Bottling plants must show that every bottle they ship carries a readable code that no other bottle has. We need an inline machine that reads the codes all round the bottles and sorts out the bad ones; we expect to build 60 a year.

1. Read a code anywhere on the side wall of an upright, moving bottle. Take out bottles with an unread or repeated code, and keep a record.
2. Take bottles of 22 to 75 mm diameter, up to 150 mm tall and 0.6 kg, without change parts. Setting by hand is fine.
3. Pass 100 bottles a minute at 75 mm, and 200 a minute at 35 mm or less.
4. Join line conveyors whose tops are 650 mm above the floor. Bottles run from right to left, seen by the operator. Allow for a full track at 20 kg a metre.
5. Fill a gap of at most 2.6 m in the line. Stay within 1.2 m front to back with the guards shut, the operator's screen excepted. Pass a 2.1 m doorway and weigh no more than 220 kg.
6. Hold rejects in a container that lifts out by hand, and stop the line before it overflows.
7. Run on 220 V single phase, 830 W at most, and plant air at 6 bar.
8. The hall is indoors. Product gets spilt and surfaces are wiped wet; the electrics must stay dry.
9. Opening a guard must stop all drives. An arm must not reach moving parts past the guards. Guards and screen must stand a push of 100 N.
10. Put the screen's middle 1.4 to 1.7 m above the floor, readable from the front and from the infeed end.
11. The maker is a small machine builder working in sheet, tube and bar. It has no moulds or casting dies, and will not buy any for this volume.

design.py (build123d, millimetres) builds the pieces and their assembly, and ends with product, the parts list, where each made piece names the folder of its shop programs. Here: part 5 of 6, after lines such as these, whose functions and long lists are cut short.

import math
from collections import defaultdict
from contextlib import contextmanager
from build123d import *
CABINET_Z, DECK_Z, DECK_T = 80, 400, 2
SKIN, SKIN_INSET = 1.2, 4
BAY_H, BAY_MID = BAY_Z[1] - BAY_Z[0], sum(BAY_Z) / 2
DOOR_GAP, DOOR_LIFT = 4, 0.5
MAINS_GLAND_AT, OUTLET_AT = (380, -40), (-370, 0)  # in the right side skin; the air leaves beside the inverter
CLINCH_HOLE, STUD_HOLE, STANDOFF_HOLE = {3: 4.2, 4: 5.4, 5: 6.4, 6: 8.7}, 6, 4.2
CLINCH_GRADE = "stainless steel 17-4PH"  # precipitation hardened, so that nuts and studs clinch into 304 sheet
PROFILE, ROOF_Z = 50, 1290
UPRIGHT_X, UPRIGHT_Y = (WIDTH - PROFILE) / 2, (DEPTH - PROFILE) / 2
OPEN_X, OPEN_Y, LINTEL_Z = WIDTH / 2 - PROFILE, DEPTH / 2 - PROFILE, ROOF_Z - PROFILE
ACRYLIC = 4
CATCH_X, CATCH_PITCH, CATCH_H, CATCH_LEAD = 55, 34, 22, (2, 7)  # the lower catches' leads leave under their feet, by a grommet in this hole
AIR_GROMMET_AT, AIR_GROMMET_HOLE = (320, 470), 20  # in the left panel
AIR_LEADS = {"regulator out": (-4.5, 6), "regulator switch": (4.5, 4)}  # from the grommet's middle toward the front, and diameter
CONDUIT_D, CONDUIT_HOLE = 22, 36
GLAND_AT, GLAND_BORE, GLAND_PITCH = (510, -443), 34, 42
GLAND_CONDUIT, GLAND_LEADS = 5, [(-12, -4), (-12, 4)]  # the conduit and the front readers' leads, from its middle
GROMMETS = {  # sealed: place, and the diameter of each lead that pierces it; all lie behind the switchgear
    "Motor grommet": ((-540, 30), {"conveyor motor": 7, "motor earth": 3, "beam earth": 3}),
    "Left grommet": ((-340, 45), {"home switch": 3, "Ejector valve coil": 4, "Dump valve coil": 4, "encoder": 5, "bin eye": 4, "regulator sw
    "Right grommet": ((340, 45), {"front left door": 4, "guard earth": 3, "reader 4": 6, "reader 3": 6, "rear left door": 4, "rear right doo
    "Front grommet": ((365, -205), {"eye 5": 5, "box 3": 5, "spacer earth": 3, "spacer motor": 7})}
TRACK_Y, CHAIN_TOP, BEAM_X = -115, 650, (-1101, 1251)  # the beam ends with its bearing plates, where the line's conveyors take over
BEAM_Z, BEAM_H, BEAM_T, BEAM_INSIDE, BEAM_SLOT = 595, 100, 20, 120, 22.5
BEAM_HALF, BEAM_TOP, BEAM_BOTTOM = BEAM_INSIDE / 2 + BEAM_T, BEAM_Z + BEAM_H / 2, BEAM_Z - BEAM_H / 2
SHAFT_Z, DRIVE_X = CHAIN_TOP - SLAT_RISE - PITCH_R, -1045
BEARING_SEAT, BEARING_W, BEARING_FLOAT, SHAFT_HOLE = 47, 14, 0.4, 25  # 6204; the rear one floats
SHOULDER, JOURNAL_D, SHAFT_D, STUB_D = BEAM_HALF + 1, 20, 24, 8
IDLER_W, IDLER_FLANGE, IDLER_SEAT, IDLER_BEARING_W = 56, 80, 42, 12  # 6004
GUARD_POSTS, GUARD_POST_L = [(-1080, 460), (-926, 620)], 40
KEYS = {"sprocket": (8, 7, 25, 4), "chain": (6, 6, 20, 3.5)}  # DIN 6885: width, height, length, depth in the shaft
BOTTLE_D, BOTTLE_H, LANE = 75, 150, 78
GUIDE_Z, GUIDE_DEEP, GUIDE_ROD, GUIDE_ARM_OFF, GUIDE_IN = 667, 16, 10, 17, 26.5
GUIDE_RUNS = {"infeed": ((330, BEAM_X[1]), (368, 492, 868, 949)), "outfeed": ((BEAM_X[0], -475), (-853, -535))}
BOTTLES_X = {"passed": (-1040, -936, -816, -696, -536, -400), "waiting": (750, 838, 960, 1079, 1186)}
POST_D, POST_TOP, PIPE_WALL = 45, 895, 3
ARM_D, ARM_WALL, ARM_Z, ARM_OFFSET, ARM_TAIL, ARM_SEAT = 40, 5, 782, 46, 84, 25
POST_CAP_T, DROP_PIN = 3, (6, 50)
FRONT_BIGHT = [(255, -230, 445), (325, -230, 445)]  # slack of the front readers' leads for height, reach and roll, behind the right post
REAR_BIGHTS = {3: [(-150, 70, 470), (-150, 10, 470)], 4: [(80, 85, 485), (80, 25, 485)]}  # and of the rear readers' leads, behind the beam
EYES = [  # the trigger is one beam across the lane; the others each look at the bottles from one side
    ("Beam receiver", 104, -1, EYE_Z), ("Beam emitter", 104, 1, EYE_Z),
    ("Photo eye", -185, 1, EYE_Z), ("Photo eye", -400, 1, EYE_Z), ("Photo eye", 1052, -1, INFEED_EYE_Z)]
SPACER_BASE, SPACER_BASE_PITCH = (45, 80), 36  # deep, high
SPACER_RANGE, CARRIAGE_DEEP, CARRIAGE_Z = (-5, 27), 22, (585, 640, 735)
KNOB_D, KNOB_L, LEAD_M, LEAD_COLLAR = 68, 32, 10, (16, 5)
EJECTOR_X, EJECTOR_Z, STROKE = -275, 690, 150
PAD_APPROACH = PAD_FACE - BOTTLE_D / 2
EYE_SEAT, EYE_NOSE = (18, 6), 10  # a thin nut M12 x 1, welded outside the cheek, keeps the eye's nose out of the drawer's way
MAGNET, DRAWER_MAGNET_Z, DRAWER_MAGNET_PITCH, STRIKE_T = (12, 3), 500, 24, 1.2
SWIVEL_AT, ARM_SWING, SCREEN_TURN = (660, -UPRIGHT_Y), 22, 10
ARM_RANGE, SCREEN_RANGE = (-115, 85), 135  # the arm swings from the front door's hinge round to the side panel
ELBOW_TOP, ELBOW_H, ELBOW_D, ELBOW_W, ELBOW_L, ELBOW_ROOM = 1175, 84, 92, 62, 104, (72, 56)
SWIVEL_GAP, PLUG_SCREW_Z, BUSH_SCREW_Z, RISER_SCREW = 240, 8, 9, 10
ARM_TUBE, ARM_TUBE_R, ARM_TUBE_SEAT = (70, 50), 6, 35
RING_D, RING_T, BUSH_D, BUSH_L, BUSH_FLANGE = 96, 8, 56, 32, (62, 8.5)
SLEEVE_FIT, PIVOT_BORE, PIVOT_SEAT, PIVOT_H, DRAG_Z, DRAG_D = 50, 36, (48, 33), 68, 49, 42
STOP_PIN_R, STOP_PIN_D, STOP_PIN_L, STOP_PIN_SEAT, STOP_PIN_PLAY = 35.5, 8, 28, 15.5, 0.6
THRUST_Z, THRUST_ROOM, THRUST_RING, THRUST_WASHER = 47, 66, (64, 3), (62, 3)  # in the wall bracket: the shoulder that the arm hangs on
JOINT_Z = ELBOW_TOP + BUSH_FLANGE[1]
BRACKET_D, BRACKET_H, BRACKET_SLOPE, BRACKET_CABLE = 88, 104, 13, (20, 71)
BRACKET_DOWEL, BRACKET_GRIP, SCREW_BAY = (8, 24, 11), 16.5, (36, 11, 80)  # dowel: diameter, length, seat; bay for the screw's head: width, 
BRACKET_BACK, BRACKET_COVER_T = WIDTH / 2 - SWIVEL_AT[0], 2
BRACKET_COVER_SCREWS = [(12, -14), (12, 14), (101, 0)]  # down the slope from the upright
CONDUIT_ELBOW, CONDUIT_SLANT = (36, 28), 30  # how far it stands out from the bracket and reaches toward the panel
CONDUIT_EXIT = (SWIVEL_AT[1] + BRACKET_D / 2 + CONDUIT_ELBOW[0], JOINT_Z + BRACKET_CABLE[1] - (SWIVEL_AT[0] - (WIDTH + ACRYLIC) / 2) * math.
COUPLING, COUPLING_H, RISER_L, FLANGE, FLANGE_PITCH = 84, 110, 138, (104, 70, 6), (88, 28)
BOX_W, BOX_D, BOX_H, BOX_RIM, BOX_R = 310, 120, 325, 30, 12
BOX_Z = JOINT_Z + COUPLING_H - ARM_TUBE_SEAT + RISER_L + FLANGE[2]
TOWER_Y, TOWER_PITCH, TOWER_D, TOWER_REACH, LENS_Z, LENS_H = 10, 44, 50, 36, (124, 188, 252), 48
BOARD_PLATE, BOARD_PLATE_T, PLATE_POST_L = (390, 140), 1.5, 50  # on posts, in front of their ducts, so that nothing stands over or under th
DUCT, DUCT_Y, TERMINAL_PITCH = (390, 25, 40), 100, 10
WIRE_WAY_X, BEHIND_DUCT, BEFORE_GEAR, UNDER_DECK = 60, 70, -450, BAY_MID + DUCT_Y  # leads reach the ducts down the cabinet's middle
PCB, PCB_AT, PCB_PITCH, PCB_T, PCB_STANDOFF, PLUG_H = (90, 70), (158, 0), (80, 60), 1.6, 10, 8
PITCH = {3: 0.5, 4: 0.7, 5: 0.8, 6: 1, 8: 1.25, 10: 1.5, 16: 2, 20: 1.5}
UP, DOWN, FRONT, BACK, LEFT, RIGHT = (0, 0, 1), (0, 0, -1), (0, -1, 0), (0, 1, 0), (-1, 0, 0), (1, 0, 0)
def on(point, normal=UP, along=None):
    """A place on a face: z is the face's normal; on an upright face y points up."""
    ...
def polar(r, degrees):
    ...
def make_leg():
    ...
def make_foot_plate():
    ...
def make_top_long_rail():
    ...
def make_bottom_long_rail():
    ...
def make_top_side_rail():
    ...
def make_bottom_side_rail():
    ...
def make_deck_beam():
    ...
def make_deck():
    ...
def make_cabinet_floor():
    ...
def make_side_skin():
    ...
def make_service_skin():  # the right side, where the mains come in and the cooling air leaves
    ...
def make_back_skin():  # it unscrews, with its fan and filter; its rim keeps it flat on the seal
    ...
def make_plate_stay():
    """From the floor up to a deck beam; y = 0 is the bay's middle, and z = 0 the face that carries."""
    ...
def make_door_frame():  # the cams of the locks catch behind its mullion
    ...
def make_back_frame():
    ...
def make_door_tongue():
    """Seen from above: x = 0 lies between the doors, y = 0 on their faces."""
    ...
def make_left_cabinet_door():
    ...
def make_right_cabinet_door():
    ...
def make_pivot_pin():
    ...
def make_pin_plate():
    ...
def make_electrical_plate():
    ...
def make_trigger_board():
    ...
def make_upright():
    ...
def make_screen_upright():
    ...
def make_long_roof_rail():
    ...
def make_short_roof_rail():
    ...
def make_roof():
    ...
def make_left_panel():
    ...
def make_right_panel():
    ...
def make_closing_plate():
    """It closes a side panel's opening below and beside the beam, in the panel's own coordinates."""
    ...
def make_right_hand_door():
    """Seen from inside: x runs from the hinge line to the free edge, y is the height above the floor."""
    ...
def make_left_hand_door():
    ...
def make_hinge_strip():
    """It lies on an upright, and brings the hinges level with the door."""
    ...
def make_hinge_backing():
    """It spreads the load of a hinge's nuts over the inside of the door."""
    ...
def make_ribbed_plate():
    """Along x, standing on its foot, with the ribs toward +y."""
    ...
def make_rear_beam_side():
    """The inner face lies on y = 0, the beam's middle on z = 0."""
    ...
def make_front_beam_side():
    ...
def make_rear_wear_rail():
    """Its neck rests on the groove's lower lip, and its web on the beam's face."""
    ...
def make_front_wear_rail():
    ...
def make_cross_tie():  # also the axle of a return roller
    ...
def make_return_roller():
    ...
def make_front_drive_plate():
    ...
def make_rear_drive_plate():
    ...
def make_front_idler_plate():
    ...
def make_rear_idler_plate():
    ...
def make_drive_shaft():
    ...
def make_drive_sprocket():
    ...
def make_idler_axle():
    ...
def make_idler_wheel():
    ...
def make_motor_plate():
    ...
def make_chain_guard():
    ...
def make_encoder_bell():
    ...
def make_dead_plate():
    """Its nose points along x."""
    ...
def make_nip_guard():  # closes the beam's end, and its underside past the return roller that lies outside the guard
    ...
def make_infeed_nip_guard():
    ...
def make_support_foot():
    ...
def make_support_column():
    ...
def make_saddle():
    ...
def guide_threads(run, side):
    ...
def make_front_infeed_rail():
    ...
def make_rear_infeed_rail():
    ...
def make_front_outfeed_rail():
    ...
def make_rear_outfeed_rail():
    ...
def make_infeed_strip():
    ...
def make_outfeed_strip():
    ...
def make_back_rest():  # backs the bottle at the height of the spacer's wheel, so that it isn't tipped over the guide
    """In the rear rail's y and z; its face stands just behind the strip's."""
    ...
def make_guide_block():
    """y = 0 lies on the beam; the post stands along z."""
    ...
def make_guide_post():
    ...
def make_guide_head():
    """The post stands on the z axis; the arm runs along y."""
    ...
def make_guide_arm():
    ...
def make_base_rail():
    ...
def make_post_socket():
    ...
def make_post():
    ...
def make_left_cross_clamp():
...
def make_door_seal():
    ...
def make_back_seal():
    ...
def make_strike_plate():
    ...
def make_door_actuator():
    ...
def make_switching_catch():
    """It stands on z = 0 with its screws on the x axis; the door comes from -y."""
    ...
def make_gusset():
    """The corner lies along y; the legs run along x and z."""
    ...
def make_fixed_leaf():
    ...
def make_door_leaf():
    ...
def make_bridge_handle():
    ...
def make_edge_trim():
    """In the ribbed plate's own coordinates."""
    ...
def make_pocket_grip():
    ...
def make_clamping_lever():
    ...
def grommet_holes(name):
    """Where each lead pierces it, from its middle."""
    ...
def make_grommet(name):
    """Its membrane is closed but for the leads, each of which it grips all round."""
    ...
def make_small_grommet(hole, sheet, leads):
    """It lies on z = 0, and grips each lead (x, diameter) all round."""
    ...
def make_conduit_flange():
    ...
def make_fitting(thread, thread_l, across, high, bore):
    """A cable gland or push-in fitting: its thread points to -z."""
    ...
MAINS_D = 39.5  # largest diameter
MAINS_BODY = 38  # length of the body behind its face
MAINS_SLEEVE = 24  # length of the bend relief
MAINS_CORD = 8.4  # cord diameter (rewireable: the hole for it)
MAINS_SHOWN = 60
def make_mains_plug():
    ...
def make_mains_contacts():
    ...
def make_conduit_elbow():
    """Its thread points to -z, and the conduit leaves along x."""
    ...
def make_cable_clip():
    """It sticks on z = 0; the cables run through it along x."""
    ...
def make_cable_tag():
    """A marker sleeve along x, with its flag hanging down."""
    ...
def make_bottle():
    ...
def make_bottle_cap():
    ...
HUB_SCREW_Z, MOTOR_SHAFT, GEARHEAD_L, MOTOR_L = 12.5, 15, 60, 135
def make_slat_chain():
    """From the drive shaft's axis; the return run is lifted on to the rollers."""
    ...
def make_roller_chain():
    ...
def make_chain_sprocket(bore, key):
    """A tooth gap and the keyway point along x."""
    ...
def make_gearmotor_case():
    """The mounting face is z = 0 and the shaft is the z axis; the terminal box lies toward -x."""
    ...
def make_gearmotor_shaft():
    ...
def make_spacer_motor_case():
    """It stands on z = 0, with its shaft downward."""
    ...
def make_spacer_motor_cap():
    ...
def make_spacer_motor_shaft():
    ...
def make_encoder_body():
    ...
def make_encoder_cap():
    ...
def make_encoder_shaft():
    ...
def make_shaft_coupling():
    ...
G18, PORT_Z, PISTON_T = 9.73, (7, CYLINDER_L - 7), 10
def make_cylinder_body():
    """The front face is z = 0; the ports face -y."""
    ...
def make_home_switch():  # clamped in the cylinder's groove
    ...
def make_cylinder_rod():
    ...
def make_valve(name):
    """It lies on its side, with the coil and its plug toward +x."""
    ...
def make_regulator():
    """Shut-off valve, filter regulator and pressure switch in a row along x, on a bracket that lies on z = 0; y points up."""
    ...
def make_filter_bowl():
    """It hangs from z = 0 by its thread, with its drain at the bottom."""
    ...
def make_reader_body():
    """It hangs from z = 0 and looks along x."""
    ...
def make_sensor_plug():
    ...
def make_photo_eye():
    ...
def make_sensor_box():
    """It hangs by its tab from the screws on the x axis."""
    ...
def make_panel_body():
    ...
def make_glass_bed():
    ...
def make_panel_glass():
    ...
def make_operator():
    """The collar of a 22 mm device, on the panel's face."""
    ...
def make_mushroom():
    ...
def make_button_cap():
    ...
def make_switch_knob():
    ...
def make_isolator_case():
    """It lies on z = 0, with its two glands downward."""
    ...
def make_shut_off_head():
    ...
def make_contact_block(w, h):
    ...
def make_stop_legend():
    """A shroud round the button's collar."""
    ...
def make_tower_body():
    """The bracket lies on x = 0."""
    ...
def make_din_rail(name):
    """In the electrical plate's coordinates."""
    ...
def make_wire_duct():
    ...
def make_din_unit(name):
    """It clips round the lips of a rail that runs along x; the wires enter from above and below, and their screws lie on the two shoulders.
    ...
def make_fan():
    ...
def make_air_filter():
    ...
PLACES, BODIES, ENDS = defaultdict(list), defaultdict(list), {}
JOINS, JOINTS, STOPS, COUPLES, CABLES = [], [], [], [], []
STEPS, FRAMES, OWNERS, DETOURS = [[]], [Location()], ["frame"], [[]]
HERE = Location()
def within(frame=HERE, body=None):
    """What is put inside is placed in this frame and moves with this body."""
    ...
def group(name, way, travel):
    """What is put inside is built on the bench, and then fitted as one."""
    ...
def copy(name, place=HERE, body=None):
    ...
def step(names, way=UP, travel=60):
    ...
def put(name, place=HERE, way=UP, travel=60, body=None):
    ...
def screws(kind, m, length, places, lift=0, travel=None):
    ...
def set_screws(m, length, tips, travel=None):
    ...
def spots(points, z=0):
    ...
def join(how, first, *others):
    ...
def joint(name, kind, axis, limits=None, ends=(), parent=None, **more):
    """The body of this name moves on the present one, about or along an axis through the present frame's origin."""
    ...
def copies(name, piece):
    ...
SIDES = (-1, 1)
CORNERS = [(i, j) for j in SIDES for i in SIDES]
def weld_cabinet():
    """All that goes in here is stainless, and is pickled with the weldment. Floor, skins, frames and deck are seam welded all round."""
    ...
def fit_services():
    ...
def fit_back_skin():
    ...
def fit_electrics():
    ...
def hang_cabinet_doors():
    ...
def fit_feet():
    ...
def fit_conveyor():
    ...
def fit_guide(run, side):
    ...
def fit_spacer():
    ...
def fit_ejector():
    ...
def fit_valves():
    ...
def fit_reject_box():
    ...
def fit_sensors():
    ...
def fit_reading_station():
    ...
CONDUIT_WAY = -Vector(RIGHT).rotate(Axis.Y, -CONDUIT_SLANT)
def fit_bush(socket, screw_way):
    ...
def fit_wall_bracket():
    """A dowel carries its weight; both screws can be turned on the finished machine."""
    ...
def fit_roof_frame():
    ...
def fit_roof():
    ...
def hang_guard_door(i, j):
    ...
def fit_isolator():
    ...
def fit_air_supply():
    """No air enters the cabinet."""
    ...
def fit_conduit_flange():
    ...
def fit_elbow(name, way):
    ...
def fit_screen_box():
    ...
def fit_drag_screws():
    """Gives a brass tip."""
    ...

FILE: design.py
def fit_screen_arm():
    with within(Pos(*SWIVEL_AT, ELBOW_TOP)):
        with within(Rot(0, 0, ARM_SWING), "screen arm"), group("screen arm", DOWN, PIVOT_H + 5):
            put("Level tube", Pos(SWIVEL_GAP / 2, 0, -ELBOW_H / 2))
            sleeve, pin = fit_elbow("inner elbow", LEFT)
            with within(Pos(SWIVEL_GAP, 0) * Rot(0, 0, 180)):
                outer_sleeve, outer_pin = fit_elbow("outer elbow", LEFT)
        with within(Pos(0, 0, BUSH_FLANGE[1])):
            put("Thrust ring", Pos(0, 0, THRUST_Z))
            put("Thrust washer", Pos(0, 0, THRUST_Z + THRUST_RING[1]), body="screen arm")
            join("snap", sleeve, put("Thrust circlip", Pos(0, 0, THRUST_Z + THRUST_RING[1] + THRUST_WASHER[1]), body="screen arm"))
            drag = fit_drag_screws()
            with within(BRACKET_TOP):
                put("Bracket cover", HERE, UP, 20)
                screws("Button", 3, 8, spots(BRACKET_COVER_SCREWS), BRACKET_COVER_T)
        joint("screen arm", "hinge", UP, [a - ARM_SWING for a in ARM_RANGE], [[pin, "Wall bracket-1"]] * 2, holds_by=[drag, sleeve])
        with within(Pos(*polar(SWIVEL_GAP, ARM_SWING), BUSH_FLANGE[1]) * Rot(0, 0, SCREEN_TURN), "screen"):
            with group("riser coupling", UP, PIVOT_H):
                coupling = put("Riser coupling")
                fit_bush(coupling, LEFT)
            drag = fit_drag_screws()
            top = COUPLING_H - ARM_TUBE_SEAT + RISER_L
            with group("riser", UP, ARM_TUBE_SEAT + 5):
                join("weld", put("Riser", on((0, 0, top - RISER_L / 2), RIGHT, UP)), put("Riser flange", Pos(0, 0, top)))
                screws("Button", 4, 6, [on((0, -ARM_TUBE[1] / 2, top - RISER_L / 2 + RISER_SCREW), FRONT)])
            set_screws(6, 16, riser_screws(-ARM_TUBE[1] / 2))
            joint("screen", "hinge", UP, [-SCREEN_RANGE, SCREEN_RANGE], [[coupling, outer_pin]] * 2, "screen arm", holds_by=[drag, outer_sleeve])
            with within(Pos(0, 0, BOX_Z - JOINT_Z + BOX_H / 2)):
                fit_screen_box()


def stand_bottles():
    """The failed one leaves toward the reject box, the others off the end of the track."""
    gone = {}
    for number, x in enumerate((*BOTTLES_X["passed"], EJECTOR_X, *BOTTLES_X["waiting"]), 1):
        body = f"bottle {number}"
        way, travel = (FRONT, STROKE - PAD_APPROACH) if x == EJECTOR_X else (LEFT, x - BEAM_X[0] + (13 - number) * (BOTTLE_D + 5))
        with within(Pos(x, TRACK_Y, CHAIN_TOP)):
            step([copy("Bottle", body=body), copy("Bottle cap", body=body)], UP, 20)
            joint(body, "slide", way, [0, travel], loose=True, **({"after": dict(gone)} if gone else {}))  # the chain carries it by friction, and the pad pushes the failed one
        gone[body] = travel


def put_together():
    weld_cabinet()
    fit_services()
    fit_electrics()
    hang_cabinet_doors()
    fit_feet()
    fit_valves()
    fit_conveyor()
    with within(Pos(0, TRACK_Y)):
        for run in GUIDE_RUNS:
            for side in SIDES:
                fit_guide(run, side)
        fit_spacer()
        fit_ejector()
        fit_reject_box()
        fit_sensors()
        fit_reading_station()
    fit_conduit_flange()
    fit_roof_frame()
    fit_wall_bracket()
    fit_isolator()
    fit_air_supply()
    fit_roof()
    for i, j in CORNERS:
        hang_guard_door(i, j)
    fit_screen_arm()
    fit_back_skin()
    stand_bottles()
    lay_cables()


# ---------------------------------------------------------------- cables and air tubes


def course(*way, bend=70):
    """Body, place and heading along terminals, by name, and corners (x, y, z) or (body, (x, y, z)); each corner is rounded."""
    knots = []
    for k, stop in enumerate(way):
        if isinstance(stop, str):
            knots += ENDS[stop][:: -1 if k else 1]
        else:
            knots.append((stop[0], Vector(stop[1])) if isinstance(stop[0], str) else ("frame", Vector(stop)))
    legs = [b - a for (_, a), (_, b) in zip(knots, knots[1:])]
    room = [leg.length * (0.95 if k in (0, len(legs) - 1) else 0.48) for k, leg in enumerate(legs)]
    through = [(*knots[0], legs[0])]
    for k, (body, corner) in enumerate(knots[1:-1]):
        if legs[k].cross(legs[k + 1]).length < 1:
            through.append((body, corner, legs[k]))
            continue
        cut = min(bend, room[k], room[k + 1])
        through += [(body, corner - legs[k].normalized() * cut, legs[k]), (body, corner + legs[k + 1].normalized() * cut, legs[k + 1])]
    return [*through, (*knots[-1], legs[-1])]


def lay(d, through, finish):
    CABLES.append({"d": d, "finish": finish, "through": [[body, [round(c, 1) for c in at], [round(c, 3) for c in along.normalized()]] for body, at, along in through]})


def cable(d, *way, finish="black rubber", bend=70):
    lay(d, course(*way, bend=bend), finish)

def down_through(lead, top=470):
    """Two corners: above this lead's hole in its grommet, and below it."""
    name = next(name for name, (_, leads) in GROMMETS.items() if lead in leads)
    (x, y), (dx, dy) = GROMMETS[name][0], grommet_holes(name)[lead]
    return [(x + dx, y + dy, z) for z in (top, UNDER_DECK)]


def duct_end(name):
    """Where the duct of this terminal opens between the plates."""
    _, at = ENDS[name][-1]
    return math.copysign(WIRE_WAY_X, at.X), at.Y, at.Z


def land(name, y=None):
    """From under the deck, down the cabinet's middle at y or behind the duct, and along the duct to this terminal."""
    x, duct_y, z = end = duct_end(name)
    y = y or duct_y - math.copysign(BEHIND_DUCT, duct_y)
    return [(x, y, UNDER_DECK), *[(x, y, z)] * (z < BAY_MID), end, name]


def link(d, start, end, finish="black rubber"):
    """Between two terminals on the plates."""
    a, b = duct_end(start), duct_end(end)
    cable(d, start, *([] if math.dist(a, b) < DUCT[2] else [a, b]), end, finish=finish, bend=25)


def field(d, *way, finish="black rubber"):
    cable(d, *way, finish=finish, bend=35)


CABINET_WIRES = [
    (6, "Circuit breaker bottom 0", "Mains filter bottom 3"), (5, "Mains filter top 0", "Power supply top 2"), (5, "Mains filter top 1", "Contactor top 3"),
    (5, "Contactor bottom 1", "Inverter bottom 2"), (5, "Contactor bottom 2", "Speed controller bottom 4"), (5, "Power supply bottom 0", "Terminal row top 6"),
    (4, "Terminal row bottom 1", "Safety relay bottom 0"), (4, "Terminal row bottom 2", "PLC bottom 0"), (4, "Terminal row bottom 3", "Network switch bottom 0"),
    (4, "Terminal row bottom 4", "Industrial PC bottom 4"), (4, "Terminal row bottom 5", "board supply"),
    (4, "PLC bottom 5", "board PLC"), (4, "PLC bottom 6", "Inverter bottom 0"), (4, "PLC bottom 7", "Speed controller bottom 0"),
    (5, "PLC socket 0", "Network switch socket 0"), (5, "Industrial PC socket 0", "Network switch socket 1"),
    (4, "Safety terminals bottom 0", "Safety relay bottom 3"), (4, "Safety relay top 0", "Contactor top 0"), (4, "Contactor top 1", "Safety relay top 1"),
    (4, "Safety relay top 2", "board enable"), (4, "Safety relay bottom 1", "PLC bottom 4")]


EARTH = "green plastic"


def lay_mains():
    x, y, _ = ENDS["main switch in"][0][1]
    floor, cord_end = MAINS_D / 2, 740
    with within(on((x, cord_end + MAINS_BODY + MAINS_SLEEVE + MAINS_SHOWN, floor), FRONT)):
        step([copy("Mains plug"), copy("Mains plug contacts")], BACK, 30)
    cable(MAINS_CORD, (x, cord_end, floor), (x, 580, floor), (x, y, 300), "main switch in")
    cable(MAINS_CORD, "main switch out", (ENDS["mains cord"][1][1].X, MAINS_GLAND_AT[0], 330), "mains cord", bend=50)
    field(6, "Mains gland", (400, 250, UNDER_DECK), *land("Circuit breaker top 1"))

    cable(3, "Mains gland", (480, 330, 160), "mains earth", finish=EARTH)
    field(3, "earth link", (300, 200, UNDER_DECK), *land("Earth terminals bottom 0"), finish=EARTH)
    link(3, "Earth terminals bottom 2", "Power supply bottom 2", EARTH)
    link(3, "Earth terminals bottom 3", "Inverter bottom 3", EARTH)
    for s, hand in zip(SIDES, ("left", "right")):
        cable(3, f"{hand} door earth", (s * 490, -440, 280), (s * 525, -365, 190), f"{hand} floor earth", finish=EARTH)
    field(3, "motor earth", (-760, -80, 490), (-570, -58, 470), *down_through("motor earth"), *land("Earth terminals top 0"), finish=EARTH)
    field(3, "beam earth", (-520, 0, 530), *down_through("beam earth"), *land("Earth terminals top 1"), finish=EARTH)
    field(3, "guard earth", (500, 420, 452), *down_through("guard earth", 452), *land("Earth terminals top 2"), finish=EARTH)
    field(3, "spacer earth", (557, -250, 660), (557, -250, 440), *down_through("spacer earth", 440), *land("Earth terminals top 3"), finish=EARTH)
    field(7, "conveyor motor", (-760, -70, 490), (-570, -48, 470), *down_through("conveyor motor"), *land("Inverter bottom 5"))
    field(7, "spacer motor", (557, -240, 660), (557, -240, 450), *down_through("spacer motor", 450), *land("Speed controller bottom 2"))


def lay_signals():
    under = TRACK_Y - BEAM_HALF + BEAM_T / 2, BEAM_BOTTOM - SKIN - CLIP_Z
    field(3, "fan", (-WIRE_WAY_X, 420, UNDER_DECK), *land("Terminal row bottom 6"))
    field(5, "encoder", (DRIVE_X + 10, -215, 535), (-900, *under), (-580, *under), (-530, -60, 500), (-480, 20, 480), *down_through("encoder", 480), *land("PLC top 0"))
    field(4, "Ejector valve coil", (-405, 120, 440), *down_through("Ejector valve coil", 450), *land("board valve"))
    field(4, "Dump valve coil", (-420, 270, 420), (-420, 120, 440), *down_through("Dump valve coil", 456), *land("Safety relay top 3"))
    field(3, "home switch", (-300, 110, 470), *down_through("home switch", 470), *land("PLC top 6"))
    cable(4, "regulator switch", (-380, 130, 470), *down_through("regulator switch", 470), *land("PLC top 1"), bend=25)

    tag = (126, -310, 492)
    STEPS[-1].append({"put": [copy("Cable tag", Pos(*tag))], "in_place": "threaded"})
    ways = {k: [*first, *[(x, y, z + dy) for x, y, z in FRONT_BIGHT], (330 + 2 * dy, -330 + dy, 512), (375 + 2 * dy, -432 + dy, 530), (440, -440 + dy, 522),
                *[(GLAND_AT[0] + dx, GLAND_AT[1] + dy, z) for z in (495, UNDER_DECK)]]
            for k, (dx, dy), first in zip((1, 2), GLAND_LEADS, ([(tag[0] - 80, *tag[1:]), (tag[0] + 80, *tag[1:])], []))}
    ways.update({k: [*bight, *down_through(f"reader {k}")] for k, bight in REAR_BIGHTS.items()})
    for k, way in ways.items():
        y = BEFORE_GEAR if k < 3 else None
        through = course(f"reader {k}", *way, *land(f"board reader {k}", y), bend=55)
        lay(6, through, "black rubber")
        if k < 3:
            _, straight, along = through[4 if k == 1 else 4 + 2 * len(FRONT_BIGHT)]
            STEPS[-1].append({"put": [copy("Cable marker", on(straight, along))], "in_place": "threaded"})
        field(4, (*way[-1][:2], DECK_Z - 20), way[-1], *land(f"Network switch socket {k + 1}", y))  # the Ethernet pairs branch off the reader's lead under the deck

    cable(4, "eye 1", (104, -235, 590), "box side", bend=40)
    for k, (_, x, _, _) in enumerate(EYES[1:4], 2):
        cable(4, f"eye {k}", (x, 15, 520 - 5 * k), (x * 0.1, -60, 480), f"box {4 - k}", bend=40)
    field(5, "eye 5", (1000, -275, 700), (1000, -210, 660), (1000, -205, 530), (960, *under), (580, *under), (510, -215, 490), *down_through("eye 5", 455), *land("PLC top 3"))
    field(5, "box 3", (90, -230, 440), *down_through("box 3", 440), *land("PLC top 2"))
    field(4, "bin eye", (-530, -269, 480), (-525, 20, 480), *down_through("bin eye", 480), *land("PLC top 4"))

    for k, (hand, x) in enumerate((("left", -CATCH_X), ("right", CATCH_X))):
        side, inside, edge = 4.6 * k - 2.3, OPEN_Y - CLIP_Z, OPEN_X - CLIP_Z
        z, hang = ROOF_Z - PROFILE / 2 - side, 385 - side
        front, rear = f"front {hand} door", f"rear {hand} door"
        round_the_roof = [(x + 50, -inside, z), (edge, -inside, z), (edge, inside - 20, z), (edge, inside - 20, 1180), (UPRIGHT_X + side, inside, 1100), (UPRIGHT_X + side, inside, 462)]
        cable(4, front, *round_the_roof, *down_through(front, 462), *land(f"Safety terminals top {k}"), bend=30)
        cable(4, rear, (x + 50, inside, z), (hang, inside, z), (hang, inside - 20, 1180), (hang, inside - 20, 480), *down_through(rear, 480), *land(f"Safety terminals top {k + 2}"), bend=30)
        field(4, f"{front} foot", *land(f"Safety terminals top {k + 4}", BEFORE_GEAR))
        field(4, f"{rear} foot", *land(f"Safety terminals bottom {k + 4}"))


def lay_air():
    x, _, z = ENDS["Dump valve in"][0][1]
    cable(6, "regulator out", (-420, 430, 440), (x, 430, z), "Dump valve in", bend=26)
    cable(6, ENDS["Dump valve out"][0], ENDS["Ejector valve in"][0])
    for name in ("push", "pull"):
        cable(6, f"Ejector valve {name}", f"cylinder {name}", bend=40)


def lay_screen_cables():
    (x, y), (u, v) = SWIVEL_AT, polar(SWIVEL_GAP, ARM_SWING)
    level, low = JOINT_Z + BRACKET_CABLE[1], ELBOW_TOP - ELBOW_H / 2 - 12
    foot, knee = (GLAND_AT[0] + GLAND_CONDUIT, GLAND_AT[1], DECK_Z - 30), Vector(x, CONDUIT_EXIT[0], level)
    head = knee + CONDUIT_WAY * (CONDUIT_ELBOW[1] - 10)
    conduit = course(foot, (foot[0], foot[1], 520), (500, -435, 760), (548, -415, 1050), tuple(knee + CONDUIT_WAY * 130), tuple(head), bend=150)
    lay(CONDUIT_D, conduit, "black plastic")
    for d, shift, start, end in (
            (6, (3, 3, 2), "Network switch socket 6", "touch panel"), (5, (-3, -3, 2), "Safety terminals bottom 1", "Stop button 0"), (4, (3, -3, -3), "Safety relay bottom 2", "Reset button 0"),
            (4, (-3, 3, -3), "PLC top 5", "tower light"), (4, (0, -6, -1), "Terminal row bottom 0", "panel supply"), (3, (0, 0, 6), "Earth terminals bottom 1", "box earth")):
        def shifted(body, *at):
            return body, Vector(*at) + Vector(shift)

        in_cabinet = course(*land(start, BEFORE_GEAR)[::-1], shifted("frame", foot[0], foot[1], UNDER_DECK), shifted("frame", *foot), bend=35)
        in_conduit = [(*shifted(body, *at), along) for body, at, along in conduit[1:-1]]
        in_arm = course(shifted("frame", *head), shifted("frame", *knee), shifted("frame", x, y, level), shifted("screen arm", x, y, low),
                        shifted("screen arm", x + u, y + v, low), shifted("screen", x + u, y + v, BOX_Z + 60), end, bend=24)
        lay(d, in_cabinet + in_conduit + in_arm, EARTH if end == "box earth" else "black rubber")


def lay_cables():
    for wire in CABINET_WIRES:
        link(*wire)
    lay_mains()
    lay_signals()
    lay_air()
    lay_screen_cables()


def male(d, start, end, pitch=None):
    return {"male": True, "d": d, "pitch": pitch or PITCH[d], "from": start, "to": end}


def female(d, mouths, deep, pitch=None):
    return [{"male": False, "d": d, "pitch": pitch or PITCH[d], "from": mouth.position, "to": (mouth * Pos(0, 0, -deep)).position} for mouth in mouths]


def blind_thread(m):
    return female(m, [on((0, 0, -0.9), DOWN)], BLIND_NUT_H[m] + 0.9 - BLIND_NUT_END)


def made(name, material, finish, **more):
    return {name: {"folder": name.lower().replace(" ", "_"), "material": material, "finish": finish, **more}}


def bought(name, what, material, finish, grams, **more):
    return {name: {"bought": what, "material": material, "finish": finish, "grams": grams, **more}}


if __name__ == "__main__":
    put_together()
    assembly = Compound(children=[
        *copies("Leg", make_leg()),  # Leg
        *copies("Foot plate", make_foot_plate()),  # Foot plate
        *copies("Top long rail", make_top_long_rail()),  # Top long rail
        *copies("Bottom long rail", make_bottom_long_rail()),  # Bottom long rail
        *copies("Top side rail", make_top_side_rail()),  # Top side rail
        *copies("Bottom side rail", make_bottom_side_rail()),  # Bottom side rail
        *copies("Deck beam", make_deck_beam()),  # Deck beam
        *copies("Deck", make_deck()),  # Deck
        *copies("Cabinet floor", make_cabinet_floor()),  # Cabinet floor
        *copies("Side skin", make_side_skin()),  # Side skin
        *copies("Service skin", make_service_skin()),  # Service skin
        *copies("Back skin", make_back_skin()),  # Back skin
        *copies("Back frame", make_back_frame()),  # Back frame
        *copies("Plate stay", make_plate_stay()),  # Plate stay
        *copies("Door frame", make_door_frame()),  # Door frame
        *copies("Door tongue", make_door_tongue()),  # Door tongue
        *copies("Left cabinet door", make_left_cabinet_door()),  # Left cabinet door
        *copies("Right cabinet door", make_right_cabinet_door()),  # Right cabinet door
        *copies("Pivot pin", make_pivot_pin()),  # Pivot pin
        *copies("Pin plate", make_pin_plate()),  # Pin plate
        *copies("Electrical plate", make_electrical_plate()),  # Electrical plate
        *copies("Trigger board", make_trigger_board()),  # Trigger board
        *copies("Upright", make_upright()),  # Upright
        *copies("Screen upright", make_screen_upright()),  # Screen upright
        *copies("Long roof rail", make_long_roof_rail()),  # Long roof rail
        *copies("Short roof rail", make_short_roof_rail()),  # Short roof rail
        *copies("Ribbed plate", make_ribbed_plate()),  # Ribbed plate
        *copies("Roof", make_roof()),  # Roof
        *copies("Left panel", make_left_panel()),  # Left panel
        *copies("Right panel", make_right_panel()),  # Right panel
        *copies("Closing plate", make_closing_plate()),  # Closing plate
        *copies("Front left door", make_left_hand_door()),  # Front left door
        *copies("Front right door", make_right_hand_door()),  # Front right door
        *copies("Rear left door", make_right_hand_door()),  # Rear left door
        *copies("Rear right door", make_left_hand_door()),  # Rear right door
        *copies("Hinge strip", make_hinge_strip()),  # Hinge strip
        *copies("Hinge backing", make_hinge_backing()),  # Hinge backing
        *copies("Rear beam side", make_rear_beam_side()),  # Rear beam side
        *copies("Front beam side", make_front_beam_side()),  # Front beam side
        *copies("Rear wear rail", make_rear_wear_rail()),  # Rear wear rail
        *copies("Front wear rail", make_front_wear_rail()),  # Front wear rail
        *copies("Cross tie", make_cross_tie()),  # Cross tie
        *copies("Front drive plate", make_front_drive_plate()),  # Front drive plate
        *copies("Rear drive plate", make_rear_drive_plate()),  # Rear drive plate
        *copies("Front idler plate", make_front_idler_plate()),  # Front idler plate
        *copies("Rear idler plate", make_rear_idler_plate()),  # Rear idler plate
        *copies("Return roller", make_return_roller()),  # Return roller
        *copies("Drive sprocket", make_drive_sprocket()),  # Drive sprocket
        *copies("Idler wheel", make_idler_wheel()),  # Idler wheel
        *copies("Drive shaft", make_drive_shaft()),  # Drive shaft
        *copies("Idler axle", make_idler_axle()),  # Idler axle
        *copies("Motor plate", make_motor_plate()),  # Motor plate
        *copies("Encoder bell", make_encoder_bell()),  # Encoder bell
        *copies("Support foot", make_support_foot()),  # Support foot
        *copies("Saddle", make_saddle()),  # Saddle
        *copies("Chain guard", make_chain_guard()),  # Chain guard
        *copies("Nip guard", make_nip_guard()),  # Nip guard
        *copies("Infeed nip guard", make_infeed_nip_guard()),  # Infeed nip guard
        *copies("Dead plate", make_dead_plate()),  # Dead plate
        *copies("Support column", make_support_column()),  # Support column
        *copies("Front infeed rail", make_front_infeed_rail()),  # Front infeed rail
        *copies("Rear infeed rail", make_rear_infeed_rail()),  # Rear infeed rail
        *copies("Front outfeed rail", make_front_outfeed_rail()),  # Front outfeed rail
        *copies("Rear outfeed rail", make_rear_outfeed_rail()),  # Rear outfeed rail
        *copies("Infeed strip", make_infeed_strip()),  # Infeed strip
        *copies("Outfeed strip", make_outfeed_strip()),  # Outfeed strip
        *copies("Back rest", make_back_rest()),  # Back rest
        *copies("Guide block", make_guide_block()),  # Guide block
        *copies("Guide head", make_guide_head()),  # Guide head
        *copies("Guide post", make_guide_post()),  # Guide post
        *copies("Guide arm", make_guide_arm()),  # Guide arm
        *copies("Base rail", make_base_rail()),  # Base rail
        *copies("Post socket", make_post_socket()),  # Post socket
        *copies("Post", make_post()),  # Post
        *copies("Left cross clamp", make_left_cross_clamp()),  # Left cross clamp
        *copies("Right cross clamp", make_right_cross_clamp()),  # Right cross clamp
        *copies("Reader arm", make_reader_arm()),  # Reader arm
        *copies("Reader head", make_reader_head()),  # Reader head
        *copies("Reader hanger", make_reader_hanger()),  # Reader hanger
        *copies("Sleeve", make_sleeve()),  # Sleeve
        *copies("Sleeve base", make_sleeve_base()),  # Sleeve base
        *copies("Eye bracket", make_eye_bracket()),  # Eye bracket
        *copies("Infeed eye bracket", make_infeed_eye_bracket()),  # Infeed eye bracket
        *copies("Spacer base", make_spacer_base()),  # Spacer base
        *copies("Spacer carriage", make_spacer_carriage()),  # Spacer carriage
        *copies("Spacer shelf", make_spacer_shelf()),  # Spacer shelf
        *copies("Spacer knob", make_spacer_knob()),  # Spacer knob
        *copies("Wheel hub", make_wheel_hub()),  # Wheel hub
        *copies("Spacer rod", make_spacer_rod()),  # Spacer rod
        *copies("Lead screw", make_lead_screw()),  # Lead screw
        *copies("Wheel tyre", make_wheel_tyre()),  # Wheel tyre
        *copies("Ejector plate", make_ejector_plate()),  # Ejector plate
        *copies("Ejector packer", make_ejector_packer()),  # Ejector packer
        *copies("Pusher pad", make_pusher_pad()),  # Pusher pad
        *copies("Ejector cover", make_ejector_cover()),  # Ejector cover
        *copies("Bin back", make_bin_back()),  # Bin back
        *copies("Bin floor", make_bin_floor()),  # Bin floor
        *copies("Bin cheek", make_bin_cheek()),  # Bin cheek
        *copies("Sensor cheek", make_sensor_cheek()),  # Sensor cheek
        *copies("Drawer runner", make_drawer_runner()),  # Drawer runner
        *copies("Bin hood", make_bin_hood()),  # Bin hood
        *copies("Drawer tray", make_drawer_tray()),  # Drawer tray
        *copies("Drawer front", make_drawer_front()),  # Drawer front
        *copies("Wall bracket", make_wall_bracket()),  # Wall bracket
        *copies("Bracket cover", make_bracket_cover()),  # Bracket cover
        *copies("Thrust ring", make_thrust_ring()),  # Thrust ring
        *copies("Elbow", make_elbow()),  # Elbow
        *copies("Riser coupling", make_riser_coupling()),  # Riser coupling
        *copies("Swivel ring", make_swivel_ring()),  # Swivel ring
        *copies("Riser flange", make_riser_flange()),  # Riser flange
        *copies("Pivot sleeve", make_pivot_sleeve()),  # Pivot sleeve
        *copies("Swivel bush", make_swivel_bush()),  # Swivel bush
        *copies("Level tube", make_level_tube()),  # Level tube
        *copies("Riser", make_riser()),  # Riser
        *copies("Box left side", make_box_left_side()),  # Box left side
        *copies("Box right side", make_box_right_side()),  # Box right side
        *copies("Box top", make_box_top()),  # Box top
        *copies("Box bottom", make_box_bottom()),  # Box bottom
        *copies("Box corner", make_box_corner()),  # Box corner
        *copies("Fascia", make_fascia()),  # Fascia
        *copies("Box cover", make_box_cover()),  # Box cover
        *copies("Weld nut", make_nut(16, *NUTS[16])),  # Weld nut
        *copies("Foot lock nut", make_nut(16, NUTS[16][0], 8)),  # Foot lock nut
        *copies("Nut M6", make_nut(6, *NUTS[6])),  # Nut M6
        *copies("Nut M4", make_nut(4, *NUTS[4])),  # Nut M4
        *copies("Washer M6", make_ring(6.4, 12, WASHER_T)),  # Washer M6
        *copies("Washer M4", make_ring(4.3, 9, SMALL_WASHER_T)),  # Washer M4
        *copies("Thrust washer", make_ring(SLEEVE_FIT, *THRUST_WASHER)),  # Thrust washer
        *copies("Spring washer M6", make_ring(6.1, 11.8, WASHER_T)),  # Spring washer M6
        *copies("Clinch nut M4", make_clinch_nut(4)),  # Clinch nut M4
        *copies("Blind nut M3", make_blind_nut(3)),  # Blind nut M3
        *copies("Blind nut M5", make_blind_nut(5)),  # Blind nut M5
        *copies("Blind nut M6", make_blind_nut(6)),  # Blind nut M6
        *copies("Lock nut M5", make_lock_nut()),  # Lock nut M5
        *copies("Drawer magnet", make_disc(*MAGNET)),  # Drawer magnet
        *copies("Board standoff", make_ring(3, STANDOFF_HOLE, PCB_STANDOFF)),  # Board standoff
        *copies("Dowel 4x12", make_dowel(4, 12)),  # Dowel 4x12
        *copies("Dowel 8x24", make_dowel(*BRACKET_DOWEL[:2])),  # Dowel 8x24
        *copies("Stop pin", make_dowel(STOP_PIN_D, STOP_PIN_L)),  # Stop pin
        *copies("Drop pin", make_ring(3.6, *DROP_PIN)),  # Drop pin
        *copies("Drag screw", make_brass_screw()),  # Drag screw
        *copies("Drag tip", make_brass_tip()),  # Drag tip
        *copies("Ring terminal", make_lug_terminal()),  # Ring terminal
        *copies("Terminal sleeve", make_lug_sleeve()),  # Terminal sleeve
        *copies("Cable clip", make_cable_clip()),  # Cable clip
        *copies("Tapping screw 2.9x13", make_tapping_screw(2.9, 13)),  # Tapping screw 2.9x13
        *copies("Tapping screw 4.2x9.5", make_tapping_screw(4.2, 9.5)),  # Tapping screw 4.2x9.5
        *copies("Hammer nut M5", make_hammer_nut(5)),  # Hammer nut M5
        *copies("Hammer nut M6", make_hammer_nut(6)),  # Hammer nut M6
        *copies("Slot nut M8", make_slot_nut()),  # Slot nut M8
        *copies("Clinch stud", make_disc(STUD_HOLE, 16)),  # Clinch stud
        *copies("Earth stud", make_disc(STUD_HOLE, 12)),  # Earth stud
        *copies("Weld stud", make_weld_stud()),  # Weld stud
        *copies("Screw cover", make_screw_cover()),  # Screw cover
        *copies("Mains plug", make_mains_plug()),  # Mains plug
        *copies("Mains plug contacts", make_mains_contacts()),  # Mains plug contacts
        *copies("Wing screw", make_wing_screw()),  # Wing screw
        *copies("Guard post", make_hexagon_post(4, 7, GUARD_POST_L)),  # Guard post
        *copies("Plate post", make_hexagon_post(5, 8, PLATE_POST_L)),  # Plate post
        *copies("Sprocket key", make_key(*KEYS["sprocket"])),  # Sprocket key
        *copies("Chain key", make_key(*KEYS["chain"])),  # Chain key
        *copies("Idler circlip", make_circlip(JOURNAL_D)),  # Idler circlip
        *copies("Pivot circlip", make_circlip(PIVOT_SEAT[0])),  # Pivot circlip
        *copies("Thrust circlip", make_circlip(SLEEVE_FIT)),  # Thrust circlip
        *copies("Door washer", make_ring(6.4, 12, DOOR_GAP)),  # Door washer
        *copies("Upper door washer", make_ring(6.4, 12, DOOR_GAP - DOOR_LIFT)),  # Upper door washer
        *copies("Door seal", make_door_seal()),  # Door seal
        *copies("Back seal", make_back_seal()),  # Back seal
        *copies("Foot base", make_foot_base()),  # Foot base
        *copies("Foot stud", make_foot_stud()),  # Foot stud
        *copies("Cam lock barrel", make_lock_barrel()),  # Cam lock barrel
        *copies("Cam lock plug", make_lock_plug()),  # Cam lock plug
        *copies("Cam lock nut", make_nut(19, 22, 3)),  # Cam lock nut
        *copies("Strike plate", make_strike_plate()),  # Strike plate
        *copies("Door actuator", make_door_actuator()),  # Door actuator
        *copies("Switching catch", make_switching_catch()),  # Switching catch
        *copies("Upper switching catch", make_switching_catch()),  # Upper switching catch
        *copies("Gusset", make_gusset()),  # Gusset
        *copies("Hinge fixed leaf", make_fixed_leaf()),  # Hinge fixed leaf
        *copies("Hinge door leaf", make_door_leaf()),  # Hinge door leaf
        *copies("Bridge handle", make_bridge_handle()),  # Bridge handle
        *copies("Edge trim", make_edge_trim()),  # Edge trim
        *copies("Pocket grip", make_pocket_grip()),  # Pocket grip
        *copies("Clamping lever", make_clamping_lever()),  # Clamping lever
        *copies("Post cap", make_end_plug(POST_D + 2, POST_D - 2 * PIPE_WALL, POST_CAP_T, 12)),  # Post cap
        *copies("Arm cap", make_end_plug(ARM_D, ARM_D - 2 * ARM_WALL, 5, 12)),  # Arm cap
        *copies("Elbow plug", make_end_plug(ELBOW_ROOM[0] + 4, ELBOW_ROOM[0], 1.5, 10, SOFT_BITE)),  # Elbow plug
        *copies("Motor grommet", make_grommet("Motor grommet")),  # Motor grommet
        *copies("Left grommet", make_grommet("Left grommet")),  # Left grommet
        *copies("Right grommet", make_grommet("Right grommet")),  # Right grommet
        *copies("Front grommet", make_grommet("Front grommet")),  # Front grommet
        *copies("Catch grommet", make_small_grommet(CATCH_LEAD[1], DECK_T, [(0, 4)])),  # Catch grommet
        *copies("Panel grommet", make_small_grommet(AIR_GROMMET_HOLE, ACRYLIC, AIR_LEADS.values())),  # Panel grommet
        *copies("Conduit flange", make_conduit_flange()),  # Conduit flange
        *copies("Conduit elbow", make_conduit_elbow()),  # Conduit elbow
        *copies("Mains gland", make_fitting(20, 9, 24, 26, MAINS_CORD)),  # Mains gland
        *copies("Mains gland nut", make_nut(20, 26, 5)),  # Mains gland nut
        *copies("Air fitting", make_fitting(G18, 6, 13, 16, 6)),  # Air fitting
        *copies("Cylinder fitting", make_fitting(5, 4, 12, 18, 2.5)),  # Cylinder fitting
        *copies("Exhaust throttle", make_fitting(G18, 6, 13, 22, 3)),  # Exhaust throttle
        *copies("Drive bearing outer ring", make_ring(28.7, BEARING_SEAT, BEARING_W)),  # Drive bearing outer ring
        *copies("Drive bearing inner ring", make_ring(JOURNAL_D, 28.6, BEARING_W)),  # Drive bearing inner ring
        *copies("Idler bearing outer ring", make_ring(27.1, IDLER_SEAT, IDLER_BEARING_W)),  # Idler bearing outer ring
        *copies("Idler bearing inner ring", make_ring(JOURNAL_D, 27, IDLER_BEARING_W)),  # Idler bearing inner ring
        *copies("Slat chain", make_slat_chain()),  # Slat chain
        *copies("Roller chain", make_roller_chain()),  # Roller chain
        *copies("Shaft sprocket", make_chain_sprocket(JOURNAL_D, 6)),  # Shaft sprocket
        *copies("Motor sprocket", make_chain_sprocket(MOTOR_SHAFT, 5)),  # Motor sprocket
        *copies("Gearmotor case", make_gearmotor_case()),  # Gearmotor case
        *copies("Gearmotor shaft", make_gearmotor_shaft()),  # Gearmotor shaft
        *copies("Spacer motor case", make_spacer_motor_case()),  # Spacer motor case
        *copies("Spacer motor cap", make_spacer_motor_cap()),  # Spacer motor cap
        *copies("Spacer motor shaft", make_spacer_motor_shaft()),  # Spacer motor shaft
        *copies("Encoder body", make_encoder_body()),  # Encoder body
        *copies("Encoder cap", make_encoder_cap()),  # Encoder cap
        *copies("Encoder shaft", make_encoder_shaft()),  # Encoder shaft
        *copies("Shaft coupling", make_shaft_coupling()),  # Shaft coupling
        *copies("Cylinder body", make_cylinder_body()),  # Cylinder body
        *copies("Cylinder rod", make_cylinder_rod()),  # Cylinder rod
        *copies("Home switch", make_home_switch()),  # Home switch
        *copies("Ejector valve", make_valve("Ejector valve")),  # Ejector valve
        *copies("Dump valve", make_valve("Dump valve")),  # Dump valve
        *copies("Filter regulator", make_regulator()),  # Filter regulator
        *copies("Filter bowl", make_filter_bowl()),  # Filter bowl
        *copies("Air shut-off head", make_shut_off_head()),  # Air shut-off head
        *copies("Reader", make_reader_body()),  # Reader
        *copies("Reader plug", make_sensor_plug()),  # Reader plug
        *copies("Photo eye", make_photo_eye()),  # Photo eye
        *copies("Beam emitter", make_photo_eye()),  # Beam emitter
        *copies("Beam receiver", make_photo_eye()),  # Beam receiver
        *copies("Eye nut", make_nut(12, 17, 4)),  # Eye nut
        *copies("Eye seat nut", make_nut(12, *EYE_SEAT)),  # Eye seat nut
        *copies("Sensor box", make_sensor_box()),  # Sensor box
        *copies("Touch panel", make_panel_body()),  # Touch panel
        *copies("Glass bed", make_glass_bed()),  # Glass bed
        *copies("Touch glass", make_panel_glass()),  # Touch glass

        *copies("Stop button collar", make_operator()),  # Stop button collar
        *copies("Stop button head", make_mushroom()),  # Stop button head
        *copies("Stop button ring nut", make_ring(22, 29, 6)),  # Stop button ring nut
        *copies("Stop button contacts", make_contact_block(30, 40)),  # Stop button contacts
        *copies("Reset button collar", make_operator()),  # Reset button collar
        *copies("Reset button cap", make_button_cap()),  # Reset button cap
        *copies("Reset button ring nut", make_ring(22, 29, 6)),  # Reset button ring nut
        *copies("Reset button contacts", make_contact_block(30, 40)),  # Reset button contacts
        *copies("Main switch collar", make_operator()),  # Main switch collar
        *copies("Main switch knob", make_switch_knob()),  # Main switch knob
        *copies("Main switch case", make_isolator_case()),  # Main switch case
        *copies("Stop legend", make_stop_legend()),  # Stop legend
        *copies("Tower light body", make_tower_body()),  # Tower light body
        *copies("Green lens", make_ring(TOWER_D - 6, TOWER_D, LENS_H)),  # Green lens
        *copies("Amber lens", make_ring(TOWER_D - 6, TOWER_D, LENS_H)),  # Amber lens
        *copies("Red lens", make_ring(TOWER_D - 6, TOWER_D, LENS_H)),  # Red lens
        *copies("DIN rail", make_din_rail("DIN rail")),  # DIN rail
        *copies("Short DIN rail", make_din_rail("Short DIN rail")),  # Short DIN rail
        *copies("Wire duct", make_wire_duct()),  # Wire duct
        *copies("Circuit breaker", make_din_unit("Circuit breaker")),  # Circuit breaker
        *copies("Mains filter", make_din_unit("Mains filter")),  # Mains filter
        *copies("Contactor", make_din_unit("Contactor")),  # Contactor
        *copies("Inverter", make_din_unit("Inverter")),  # Inverter
        *copies("Power supply", make_din_unit("Power supply")),  # Power supply
        *copies("Speed controller", make_din_unit("Speed controller")),  # Speed controller
        *copies("Safety relay", make_din_unit("Safety relay")),  # Safety relay
        *copies("Safety terminals", make_din_unit("Safety terminals")),  # Safety terminals
        *copies("Terminal row", make_din_unit("Terminal row")),  # Terminal row
        *copies("Earth terminals", make_din_unit("Earth terminals")),  # Earth terminals
        *copies("PLC", make_din_unit("PLC")),  # PLC
        *copies("Network switch", make_din_unit("Network switch")),  # Network switch
        *copies("Industrial PC", make_din_unit("Industrial PC")),  # Industrial PC
        *copies("Fan", make_fan()),  # Fan
        *copies("Air filter", make_air_filter()),  # Air filter
        *copies("Cable tag", make_cable_tag()),  # Cable tag
        *copies("Cable marker", make_ring(6, 7.2, 18)),  # Cable marker
        *copies("Bottle", make_bottle()),  # Bottle
        *copies("Bottle cap", make_bottle_cap()),  # Bottle cap
        *copies("Button screw M3x6", make_button_screw(3, 6)),  # Button screw M3x6
        *copies("Button screw M3x8", make_button_screw(3, 8)),  # Button screw M3x8
        *copies("Button screw M4x6", make_button_screw(4, 6)),  # Button screw M4x6
        *copies("Button screw M4x8", make_button_screw(4, 8)),  # Button screw M4x8
        *copies("Button screw M4x10", make_button_screw(4, 10)),  # Button screw M4x10
        *copies("Button screw M4x16", make_button_screw(4, 16)),  # Button screw M4x16
        *copies("Button screw M4x20", make_button_screw(4, 20)),  # Button screw M4x20
        *copies("Button screw M5x8", make_button_screw(5, 8)),  # Button screw M5x8
        *copies("Button screw M5x10", make_button_screw(5, 10)),  # Button screw M5x10
        *copies("Button screw M5x12", make_button_screw(5, 12)),  # Button screw M5x12
        *copies("Button screw M5x16", make_button_screw(5, 16)),  # Button screw M5x16
        *copies("Button screw M5x20", make_button_screw(5, 20)),  # Button screw M5x20
        *copies("Button screw M6x10", make_button_screw(6, 10)),  # Button screw M6x10
        *copies("Button screw M6x12", make_button_screw(6, 12)),  # Button screw M6x12
        *copies("Button screw M8x16", make_button_screw(8, 16)),  # Button screw M8x16
        *copies("One-way screw M4x10", make_button_screw(4, 10)),  # One-way screw M4x10
        *copies("Cap screw M3x25", make_cap_screw(3, 25)),  # Cap screw M3x25
        *copies("Cap screw M4x10", make_cap_screw(4, 10)),  # Cap screw M4x10
        *copies("Cap screw M4x25", make_cap_screw(4, 25)),  # Cap screw M4x25
        *copies("Cap screw M5x10", make_cap_screw(5, 10)),  # Cap screw M5x10
        *copies("Cap screw M5x16", make_cap_screw(5, 16)),  # Cap screw M5x16
        *copies("Cap screw M5x20", make_cap_screw(5, 20)),  # Cap screw M5x20
        *copies("Cap screw M5x25", make_cap_screw(5, 25)),  # Cap screw M5x25
        *copies("Cap screw M5x70", make_cap_screw(5, 70)),  # Cap screw M5x70
        *copies("Cap screw M6x12", make_cap_screw(6, 12)),  # Cap screw M6x12
        *copies("Cap screw M6x16", make_cap_screw(6, 16)),  # Cap screw M6x16
        *copies("Cap screw M6x20", make_cap_screw(6, 20)),  # Cap screw M6x20
        *copies("Cap screw M6x30", make_cap_screw(6, 30)),  # Cap screw M6x30
        *copies("Cap screw M6x40", make_cap_screw(6, 40)),  # Cap screw M6x40
        *copies("Cap screw M8x25", make_cap_screw(8, 25)),  # Cap screw M8x25
        *copies("Countersunk screw M4x10", make_countersunk_screw(4, 10)),  # Countersunk screw M4x10
        *copies("Countersunk screw M6x30", make_countersunk_screw(6, 30)),  # Countersunk screw M6x30
        *copies("Countersunk screw M8x25", make_countersunk_screw(8, 25)),  # Countersunk screw M8x25
        *copies("Set screw M4x6", make_set_screw(4, 6)),  # Set screw M4x6
        *copies("Set screw M5x6", make_set_screw(5, 6)),  # Set screw M5x6
        *copies("Set screw M5x8", make_set_screw(5, 8)),  # Set screw M5x8
        *copies("Set screw M5x10", make_set_screw(5, 10)),  # Set screw M5x10
        *copies("Set screw M6x6", make_set_screw(6, 6)),  # Set screw M6x6
        *copies("Set screw M6x8", make_set_screw(6, 8)),  # Set screw M6x8
        *copies("Set screw M6x10", make_set_screw(6, 10)),  # Set screw M6x10
        *copies("Set screw M6x16", make_set_screw(6, 16)),  # Set screw M6x16
        *copies("Set screw M8x8", make_set_screw(8, 8)),  # Set screw M8x8
    ])
    product = {
        "name": "Inline 360 degree bottle code reading and sorting machine",
        "yearly": 60,
        "pieces": {
            **made("Leg", "stainless steel 304", "stainless steel"),
            **made("Foot plate", "stainless steel 304", "stainless steel"),
            **made("Top long rail", "stainless steel 304", "stainless steel"),
            **made("Bottom long rail", "stainless steel 304", "stainless steel"),
            **made("Top side rail", "stainless steel 304", "stainless steel"),
            **made("Bottom side rail", "stainless steel 304", "stainless steel"),
            **made("Deck beam", "stainless steel 304", "stainless steel"),
            **made("Deck", "stainless steel 304", "stainless steel"),
            **made("Cabinet floor", "stainless steel 304", "stainless steel"),
            **made("Side skin", "stainless steel 304", "stainless steel"),
            **made("Service skin", "stainless steel 304", "stainless steel"),
            **made("Back skin", "stainless steel 304", "stainless steel"),
            **made("Back frame", "stainless steel 304", "stainless steel"),
            **made("Plate stay", "stainless steel 304", "stainless steel"),
            **made("Door frame", "stainless steel 304", "stainless steel"),
            **made("Door tongue", "stainless steel 304", "stainless steel"),
            **made("Left cabinet door", "stainless steel 304", "stainless steel"),
            **made("Right cabinet door", "stainless steel 304", "stainless steel"),
            **made("Pivot pin", "stainless steel 304", "stainless steel"),
            **made("Pin plate", "stainless steel 304", "stainless steel"),
            **made("Electrical plate", "galvanised steel DX51D", "zinc steel"),
            **made("Trigger board", "FR4", "green plastic"),
            **made("Upright", "aluminium 6063-T6", "aluminium"),
            **made("Screen upright", "aluminium 6063-T6", "aluminium"),
            **made("Long roof rail", "aluminium 6063-T6", "aluminium"),
            **made("Short roof rail", "aluminium 6063-T6", "aluminium"),
            **made("Ribbed plate", "aluminium 6063-T6", "aluminium"),
            **made("Roof", "acrylic", "#8f3110 plastic"),
            **made("Left panel", "acrylic", "#b24e14 plastic"),
            **made("Right panel", "acrylic", "#b24e14 plastic"),
            **made("Closing plate", "acrylic", "#b24e14 plastic"),
            **made("Front left door", "acrylic", "#a8430f clear", folder="left_hand_door"),
            **made("Front right door", "acrylic", "#a8430f clear", folder="right_hand_door"),
            **made("Rear left door", "acrylic", "#8a3812 plastic", folder="right_hand_door"),
            **made("Rear right door", "acrylic", "#8a3812 plastic", folder="left_hand_door"),
            **made("Hinge strip", "acrylic", "#96380c plastic"),
            **made("Hinge backing", "aluminium 5052-H32", "black anodised aluminium"),
            **made("Rear beam side", "aluminium 6063-T6", "aluminium"),
            **made("Front beam side", "aluminium 6063-T6", "aluminium"),
            **made("Rear wear rail", "HDPE", "white plastic"),
            **made("Front wear rail", "HDPE", "white plastic"),
            **made("Cross tie", "aluminium 6061-T6", "aluminium"),
            **made("Front drive plate", "aluminium 6061-T6", "aluminium"),
            **made("Rear drive plate", "aluminium 6061-T6", "aluminium"),
            **made("Front idler plate", "aluminium 6061-T6", "aluminium"),
            **made("Rear idler plate", "aluminium 6061-T6", "aluminium"),
            **made("Return roller", "acetal (POM)", "white plastic"),
            **made("Drive sprocket", "acetal (POM)", "white plastic"),
            **made("Idler wheel", "acetal (POM)", "white plastic"),
            **made("Drive shaft", "stainless steel 303", "stainless steel"),
            **made("Idler axle", "stainless steel 303", "stainless steel"),
            **made("Motor plate", "aluminium 6061-T6", "aluminium"),
            **made("Encoder bell", "aluminium 6061-T6", "aluminium"),
            **made("Support foot", "aluminium 6061-T6", "aluminium"),
            **made("Saddle", "aluminium 6061-T6", "aluminium"),
            **made("Chain guard", "stainless steel 304", "stainless steel"),
            **made("Nip guard", "stainless steel 304", "stainless steel"),
            **made("Infeed nip guard", "stainless steel 304", "stainless steel"),
            **made("Dead plate", "acetal (POM)", "#38383a plastic"),
            **made("Support column", "aluminium 6063-T6", "aluminium"),
            **made("Front infeed rail", "aluminium 6063-T6", "aluminium", threads=female(6, guide_threads("infeed", -1), GUIDE_DEEP - 4)),
            **made("Rear infeed rail", "aluminium 6063-T6", "aluminium", threads=female(6, guide_threads("infeed", 1), GUIDE_DEEP - 4)),
            **made("Front outfeed rail", "aluminium 6063-T6", "aluminium", threads=female(6, guide_threads("outfeed", -1), GUIDE_DEEP - 4)),
            **made("Rear outfeed rail", "aluminium 6063-T6", "aluminium", threads=female(6, guide_threads("outfeed", 1), GUIDE_DEEP - 4)),
            **made("Infeed strip", "HDPE", "#1d8a6c plastic"),
            **made("Outfeed strip", "HDPE", "#1d8a6c plastic"),
            **made("Back rest", "acetal (POM)", "white plastic"),
            **made("Guide block", "aluminium 6061-T6", "aluminium"),
            **made("Guide head", "aluminium 6061-T6", "aluminium"),
            **made("Guide post", "stainless steel 303", "stainless steel"),
            **made("Guide arm", "stainless steel 303", "stainless steel", threads=[male(6, (0, 0, -2), (0, 0, -10))]),
            **made("Base rail", "aluminium 6063-T6", "aluminium"),
            **made("Post socket", "aluminium 6061-T6", "aluminium"),
            **made("Post", "aluminium 6061-T6", "aluminium"),
            **made("Left cross clamp", "aluminium 6061-T6", "aluminium"),
            **made("Right cross clamp", "aluminium 6061-T6", "aluminium"),
            **made("Reader arm", "aluminium 6061-T6", "aluminium"),
            **made("Reader head", "aluminium 6061-T6", "aluminium"),
            **made("Reader hanger", "aluminium 6061-T6", "black anodised aluminium"),
            **made("Sleeve", "stainless steel 304", "stainless steel"),
            **made("Sleeve base", "stainless steel 304", "stainless steel"),
            **made("Eye bracket", "stainless steel 304", "stainless steel"),
            **made("Infeed eye bracket", "stainless steel 304", "stainless steel"),
            **made("Spacer base", "aluminium 6061-T6", "aluminium"),
            **made("Spacer carriage", "aluminium 6061-T6", "aluminium", threads=female(LEAD_M, [HERE], CARRIAGE_DEEP)),
            **made("Spacer shelf", "aluminium 6061-T6", "aluminium"),
            **made("Spacer knob", "aluminium 6061-T6", "aluminium"),
            **made("Wheel hub", "aluminium 6061-T6", "aluminium"),
            **made("Spacer rod", "stainless steel 303", "stainless steel"),
            **made("Lead screw", "stainless steel 303", "stainless steel", threads=[male(LEAD_M, (0, 0, SPACER_BASE[0]), (0, 0, KNOB_SEAT))]),
            **made("Wheel tyre", "foam", "dark grey rubber"),
            **made("Ejector plate", "aluminium 6061-T6", "aluminium"),
            **made("Ejector packer", "aluminium 6061-T6", "aluminium"),
            **made("Pusher pad", "acetal (POM)", "white plastic"),
            **made("Ejector cover", "stainless steel 304", "stainless steel"),
            **made("Bin back", "stainless steel 304", "stainless steel"),
            **made("Bin floor", "stainless steel 304", "stainless steel"),
            **made("Bin cheek", "stainless steel 304", "stainless steel"),
            **made("Sensor cheek", "stainless steel 304", "stainless steel"),
            **made("Drawer runner", "stainless steel 304", "stainless steel"),
            **made("Bin hood", "stainless steel 304", "stainless steel"),
            **made("Drawer tray", "stainless steel 304", "stainless steel"),
            **made("Drawer front", "stainless steel 304", "stainless steel"),
            **made("Wall bracket", "aluminium 6061-T6", "#d8d8d2 paint"),
            **made("Bracket cover", "aluminium 5052-H32", "#d8d8d2 paint"),
            **made("Thrust ring", "acetal (POM)", "white plastic"),
            **made("Elbow", "aluminium 6061-T6", "#d8d8d2 paint"),
            **made("Riser coupling", "aluminium 6061-T6", "#d8d8d2 paint"),
            **made("Swivel ring", "aluminium 6061-T6", "#d8d8d2 paint"),
            **made("Riser flange", "aluminium 6061-T6", "#d8d8d2 paint"),
            **made("Pivot sleeve", "aluminium 6061-T6", "aluminium"),
            **made("Swivel bush", "acetal (POM)", "white plastic"),
            **made("Level tube", "aluminium 6063-T6", "#d8d8d2 paint"),
            **made("Riser", "aluminium 6063-T6", "#d8d8d2 paint"),
            **made("Box left side", "aluminium 6063-T6", "aluminium"),
            **made("Box right side", "aluminium 6063-T6", "aluminium"),
            **made("Box top", "aluminium 6063-T6", "aluminium"),
            **made("Box bottom", "aluminium 6063-T6", "aluminium"),
            **made("Box corner", "acetal (POM)", "#b4b8b6 plastic"),
            **made("Fascia", "aluminium 5052-H32", "aluminium"),
            **made("Box cover", "aluminium 5052-H32", "aluminium"),
            "Weld nut": {"bought": "ISO4032 M16", "finish": "stainless steel"},
            "Foot lock nut": {"bought": "ISO4035 M16", "finish": "stainless steel"},
            "Nut M6": {"bought": "ISO4032 M6", "finish": "stainless steel"},
            "Nut M4": {"bought": "ISO4032 M4", "finish": "stainless steel"},
            "Washer M6": {"bought": "ISO7089 M6", "finish": "stainless steel"},
            "Washer M4": {"bought": "ISO7089 M4", "finish": "stainless steel"},
            **bought("Thrust washer", "support washer DIN 988 SS 50 x 62 x 3, hardened and ground", "spring steel", "steel", 25),
            **bought("Spring washer M6", "spring lock washer M6, DIN 127 B, 6.1 x 11.8 x 1.6", "spring steel", "zinc steel", 0.8),
            "Clinch nut M4": {"bought": "CLINCH M4", "material": CLINCH_GRADE, "finish": "stainless steel"},
            **bought("Blind nut M3", "blind self-clinching nut M3, closed end, hardened, for stainless sheet", CLINCH_GRADE, "stainless steel", 1.5, threads=blind_thread(3)),
            **bought("Blind nut M5", "blind self-clinching nut M5, closed end, hardened, for stainless sheet", CLINCH_GRADE, "stainless steel", 2.8, threads=blind_thread(5)),
            **bought("Blind nut M6", "blind self-clinching nut M6, closed end, hardened, for stainless sheet", CLINCH_GRADE, "stainless steel", 4.7, threads=blind_thread(6)),
            "Lock nut M5": {"bought": "ISO7040 M5", "finish": "stainless steel"},
            "Drawer magnet": {"bought": "MAGNET 12x3"},
            "Board standoff": {"bought": "STANDOFF M3x10"},
            "Dowel 4x12": {"bought": "ISO2338 4x12"},
            "Dowel 8x24": {"bought": "ISO2338 8x24"},
            **bought("Stop pin", "hardened dowel pin 8 m6 x 28, steel, ISO 8734", "bearing steel 100Cr6", "steel", 11),
            **bought("Drop pin", "slotted spring pin 6 x 50, ISO 8752, stainless", "stainless spring steel 301", "stainless steel", 7),
            **bought("Drag screw", "set screw with brass tip M6 x 16, socket 3", "steel, 45H", "black steel", 2.29, threads=[male(6, (0, 0, BRASS_OUT), (0, 0, BRASS_L))]),
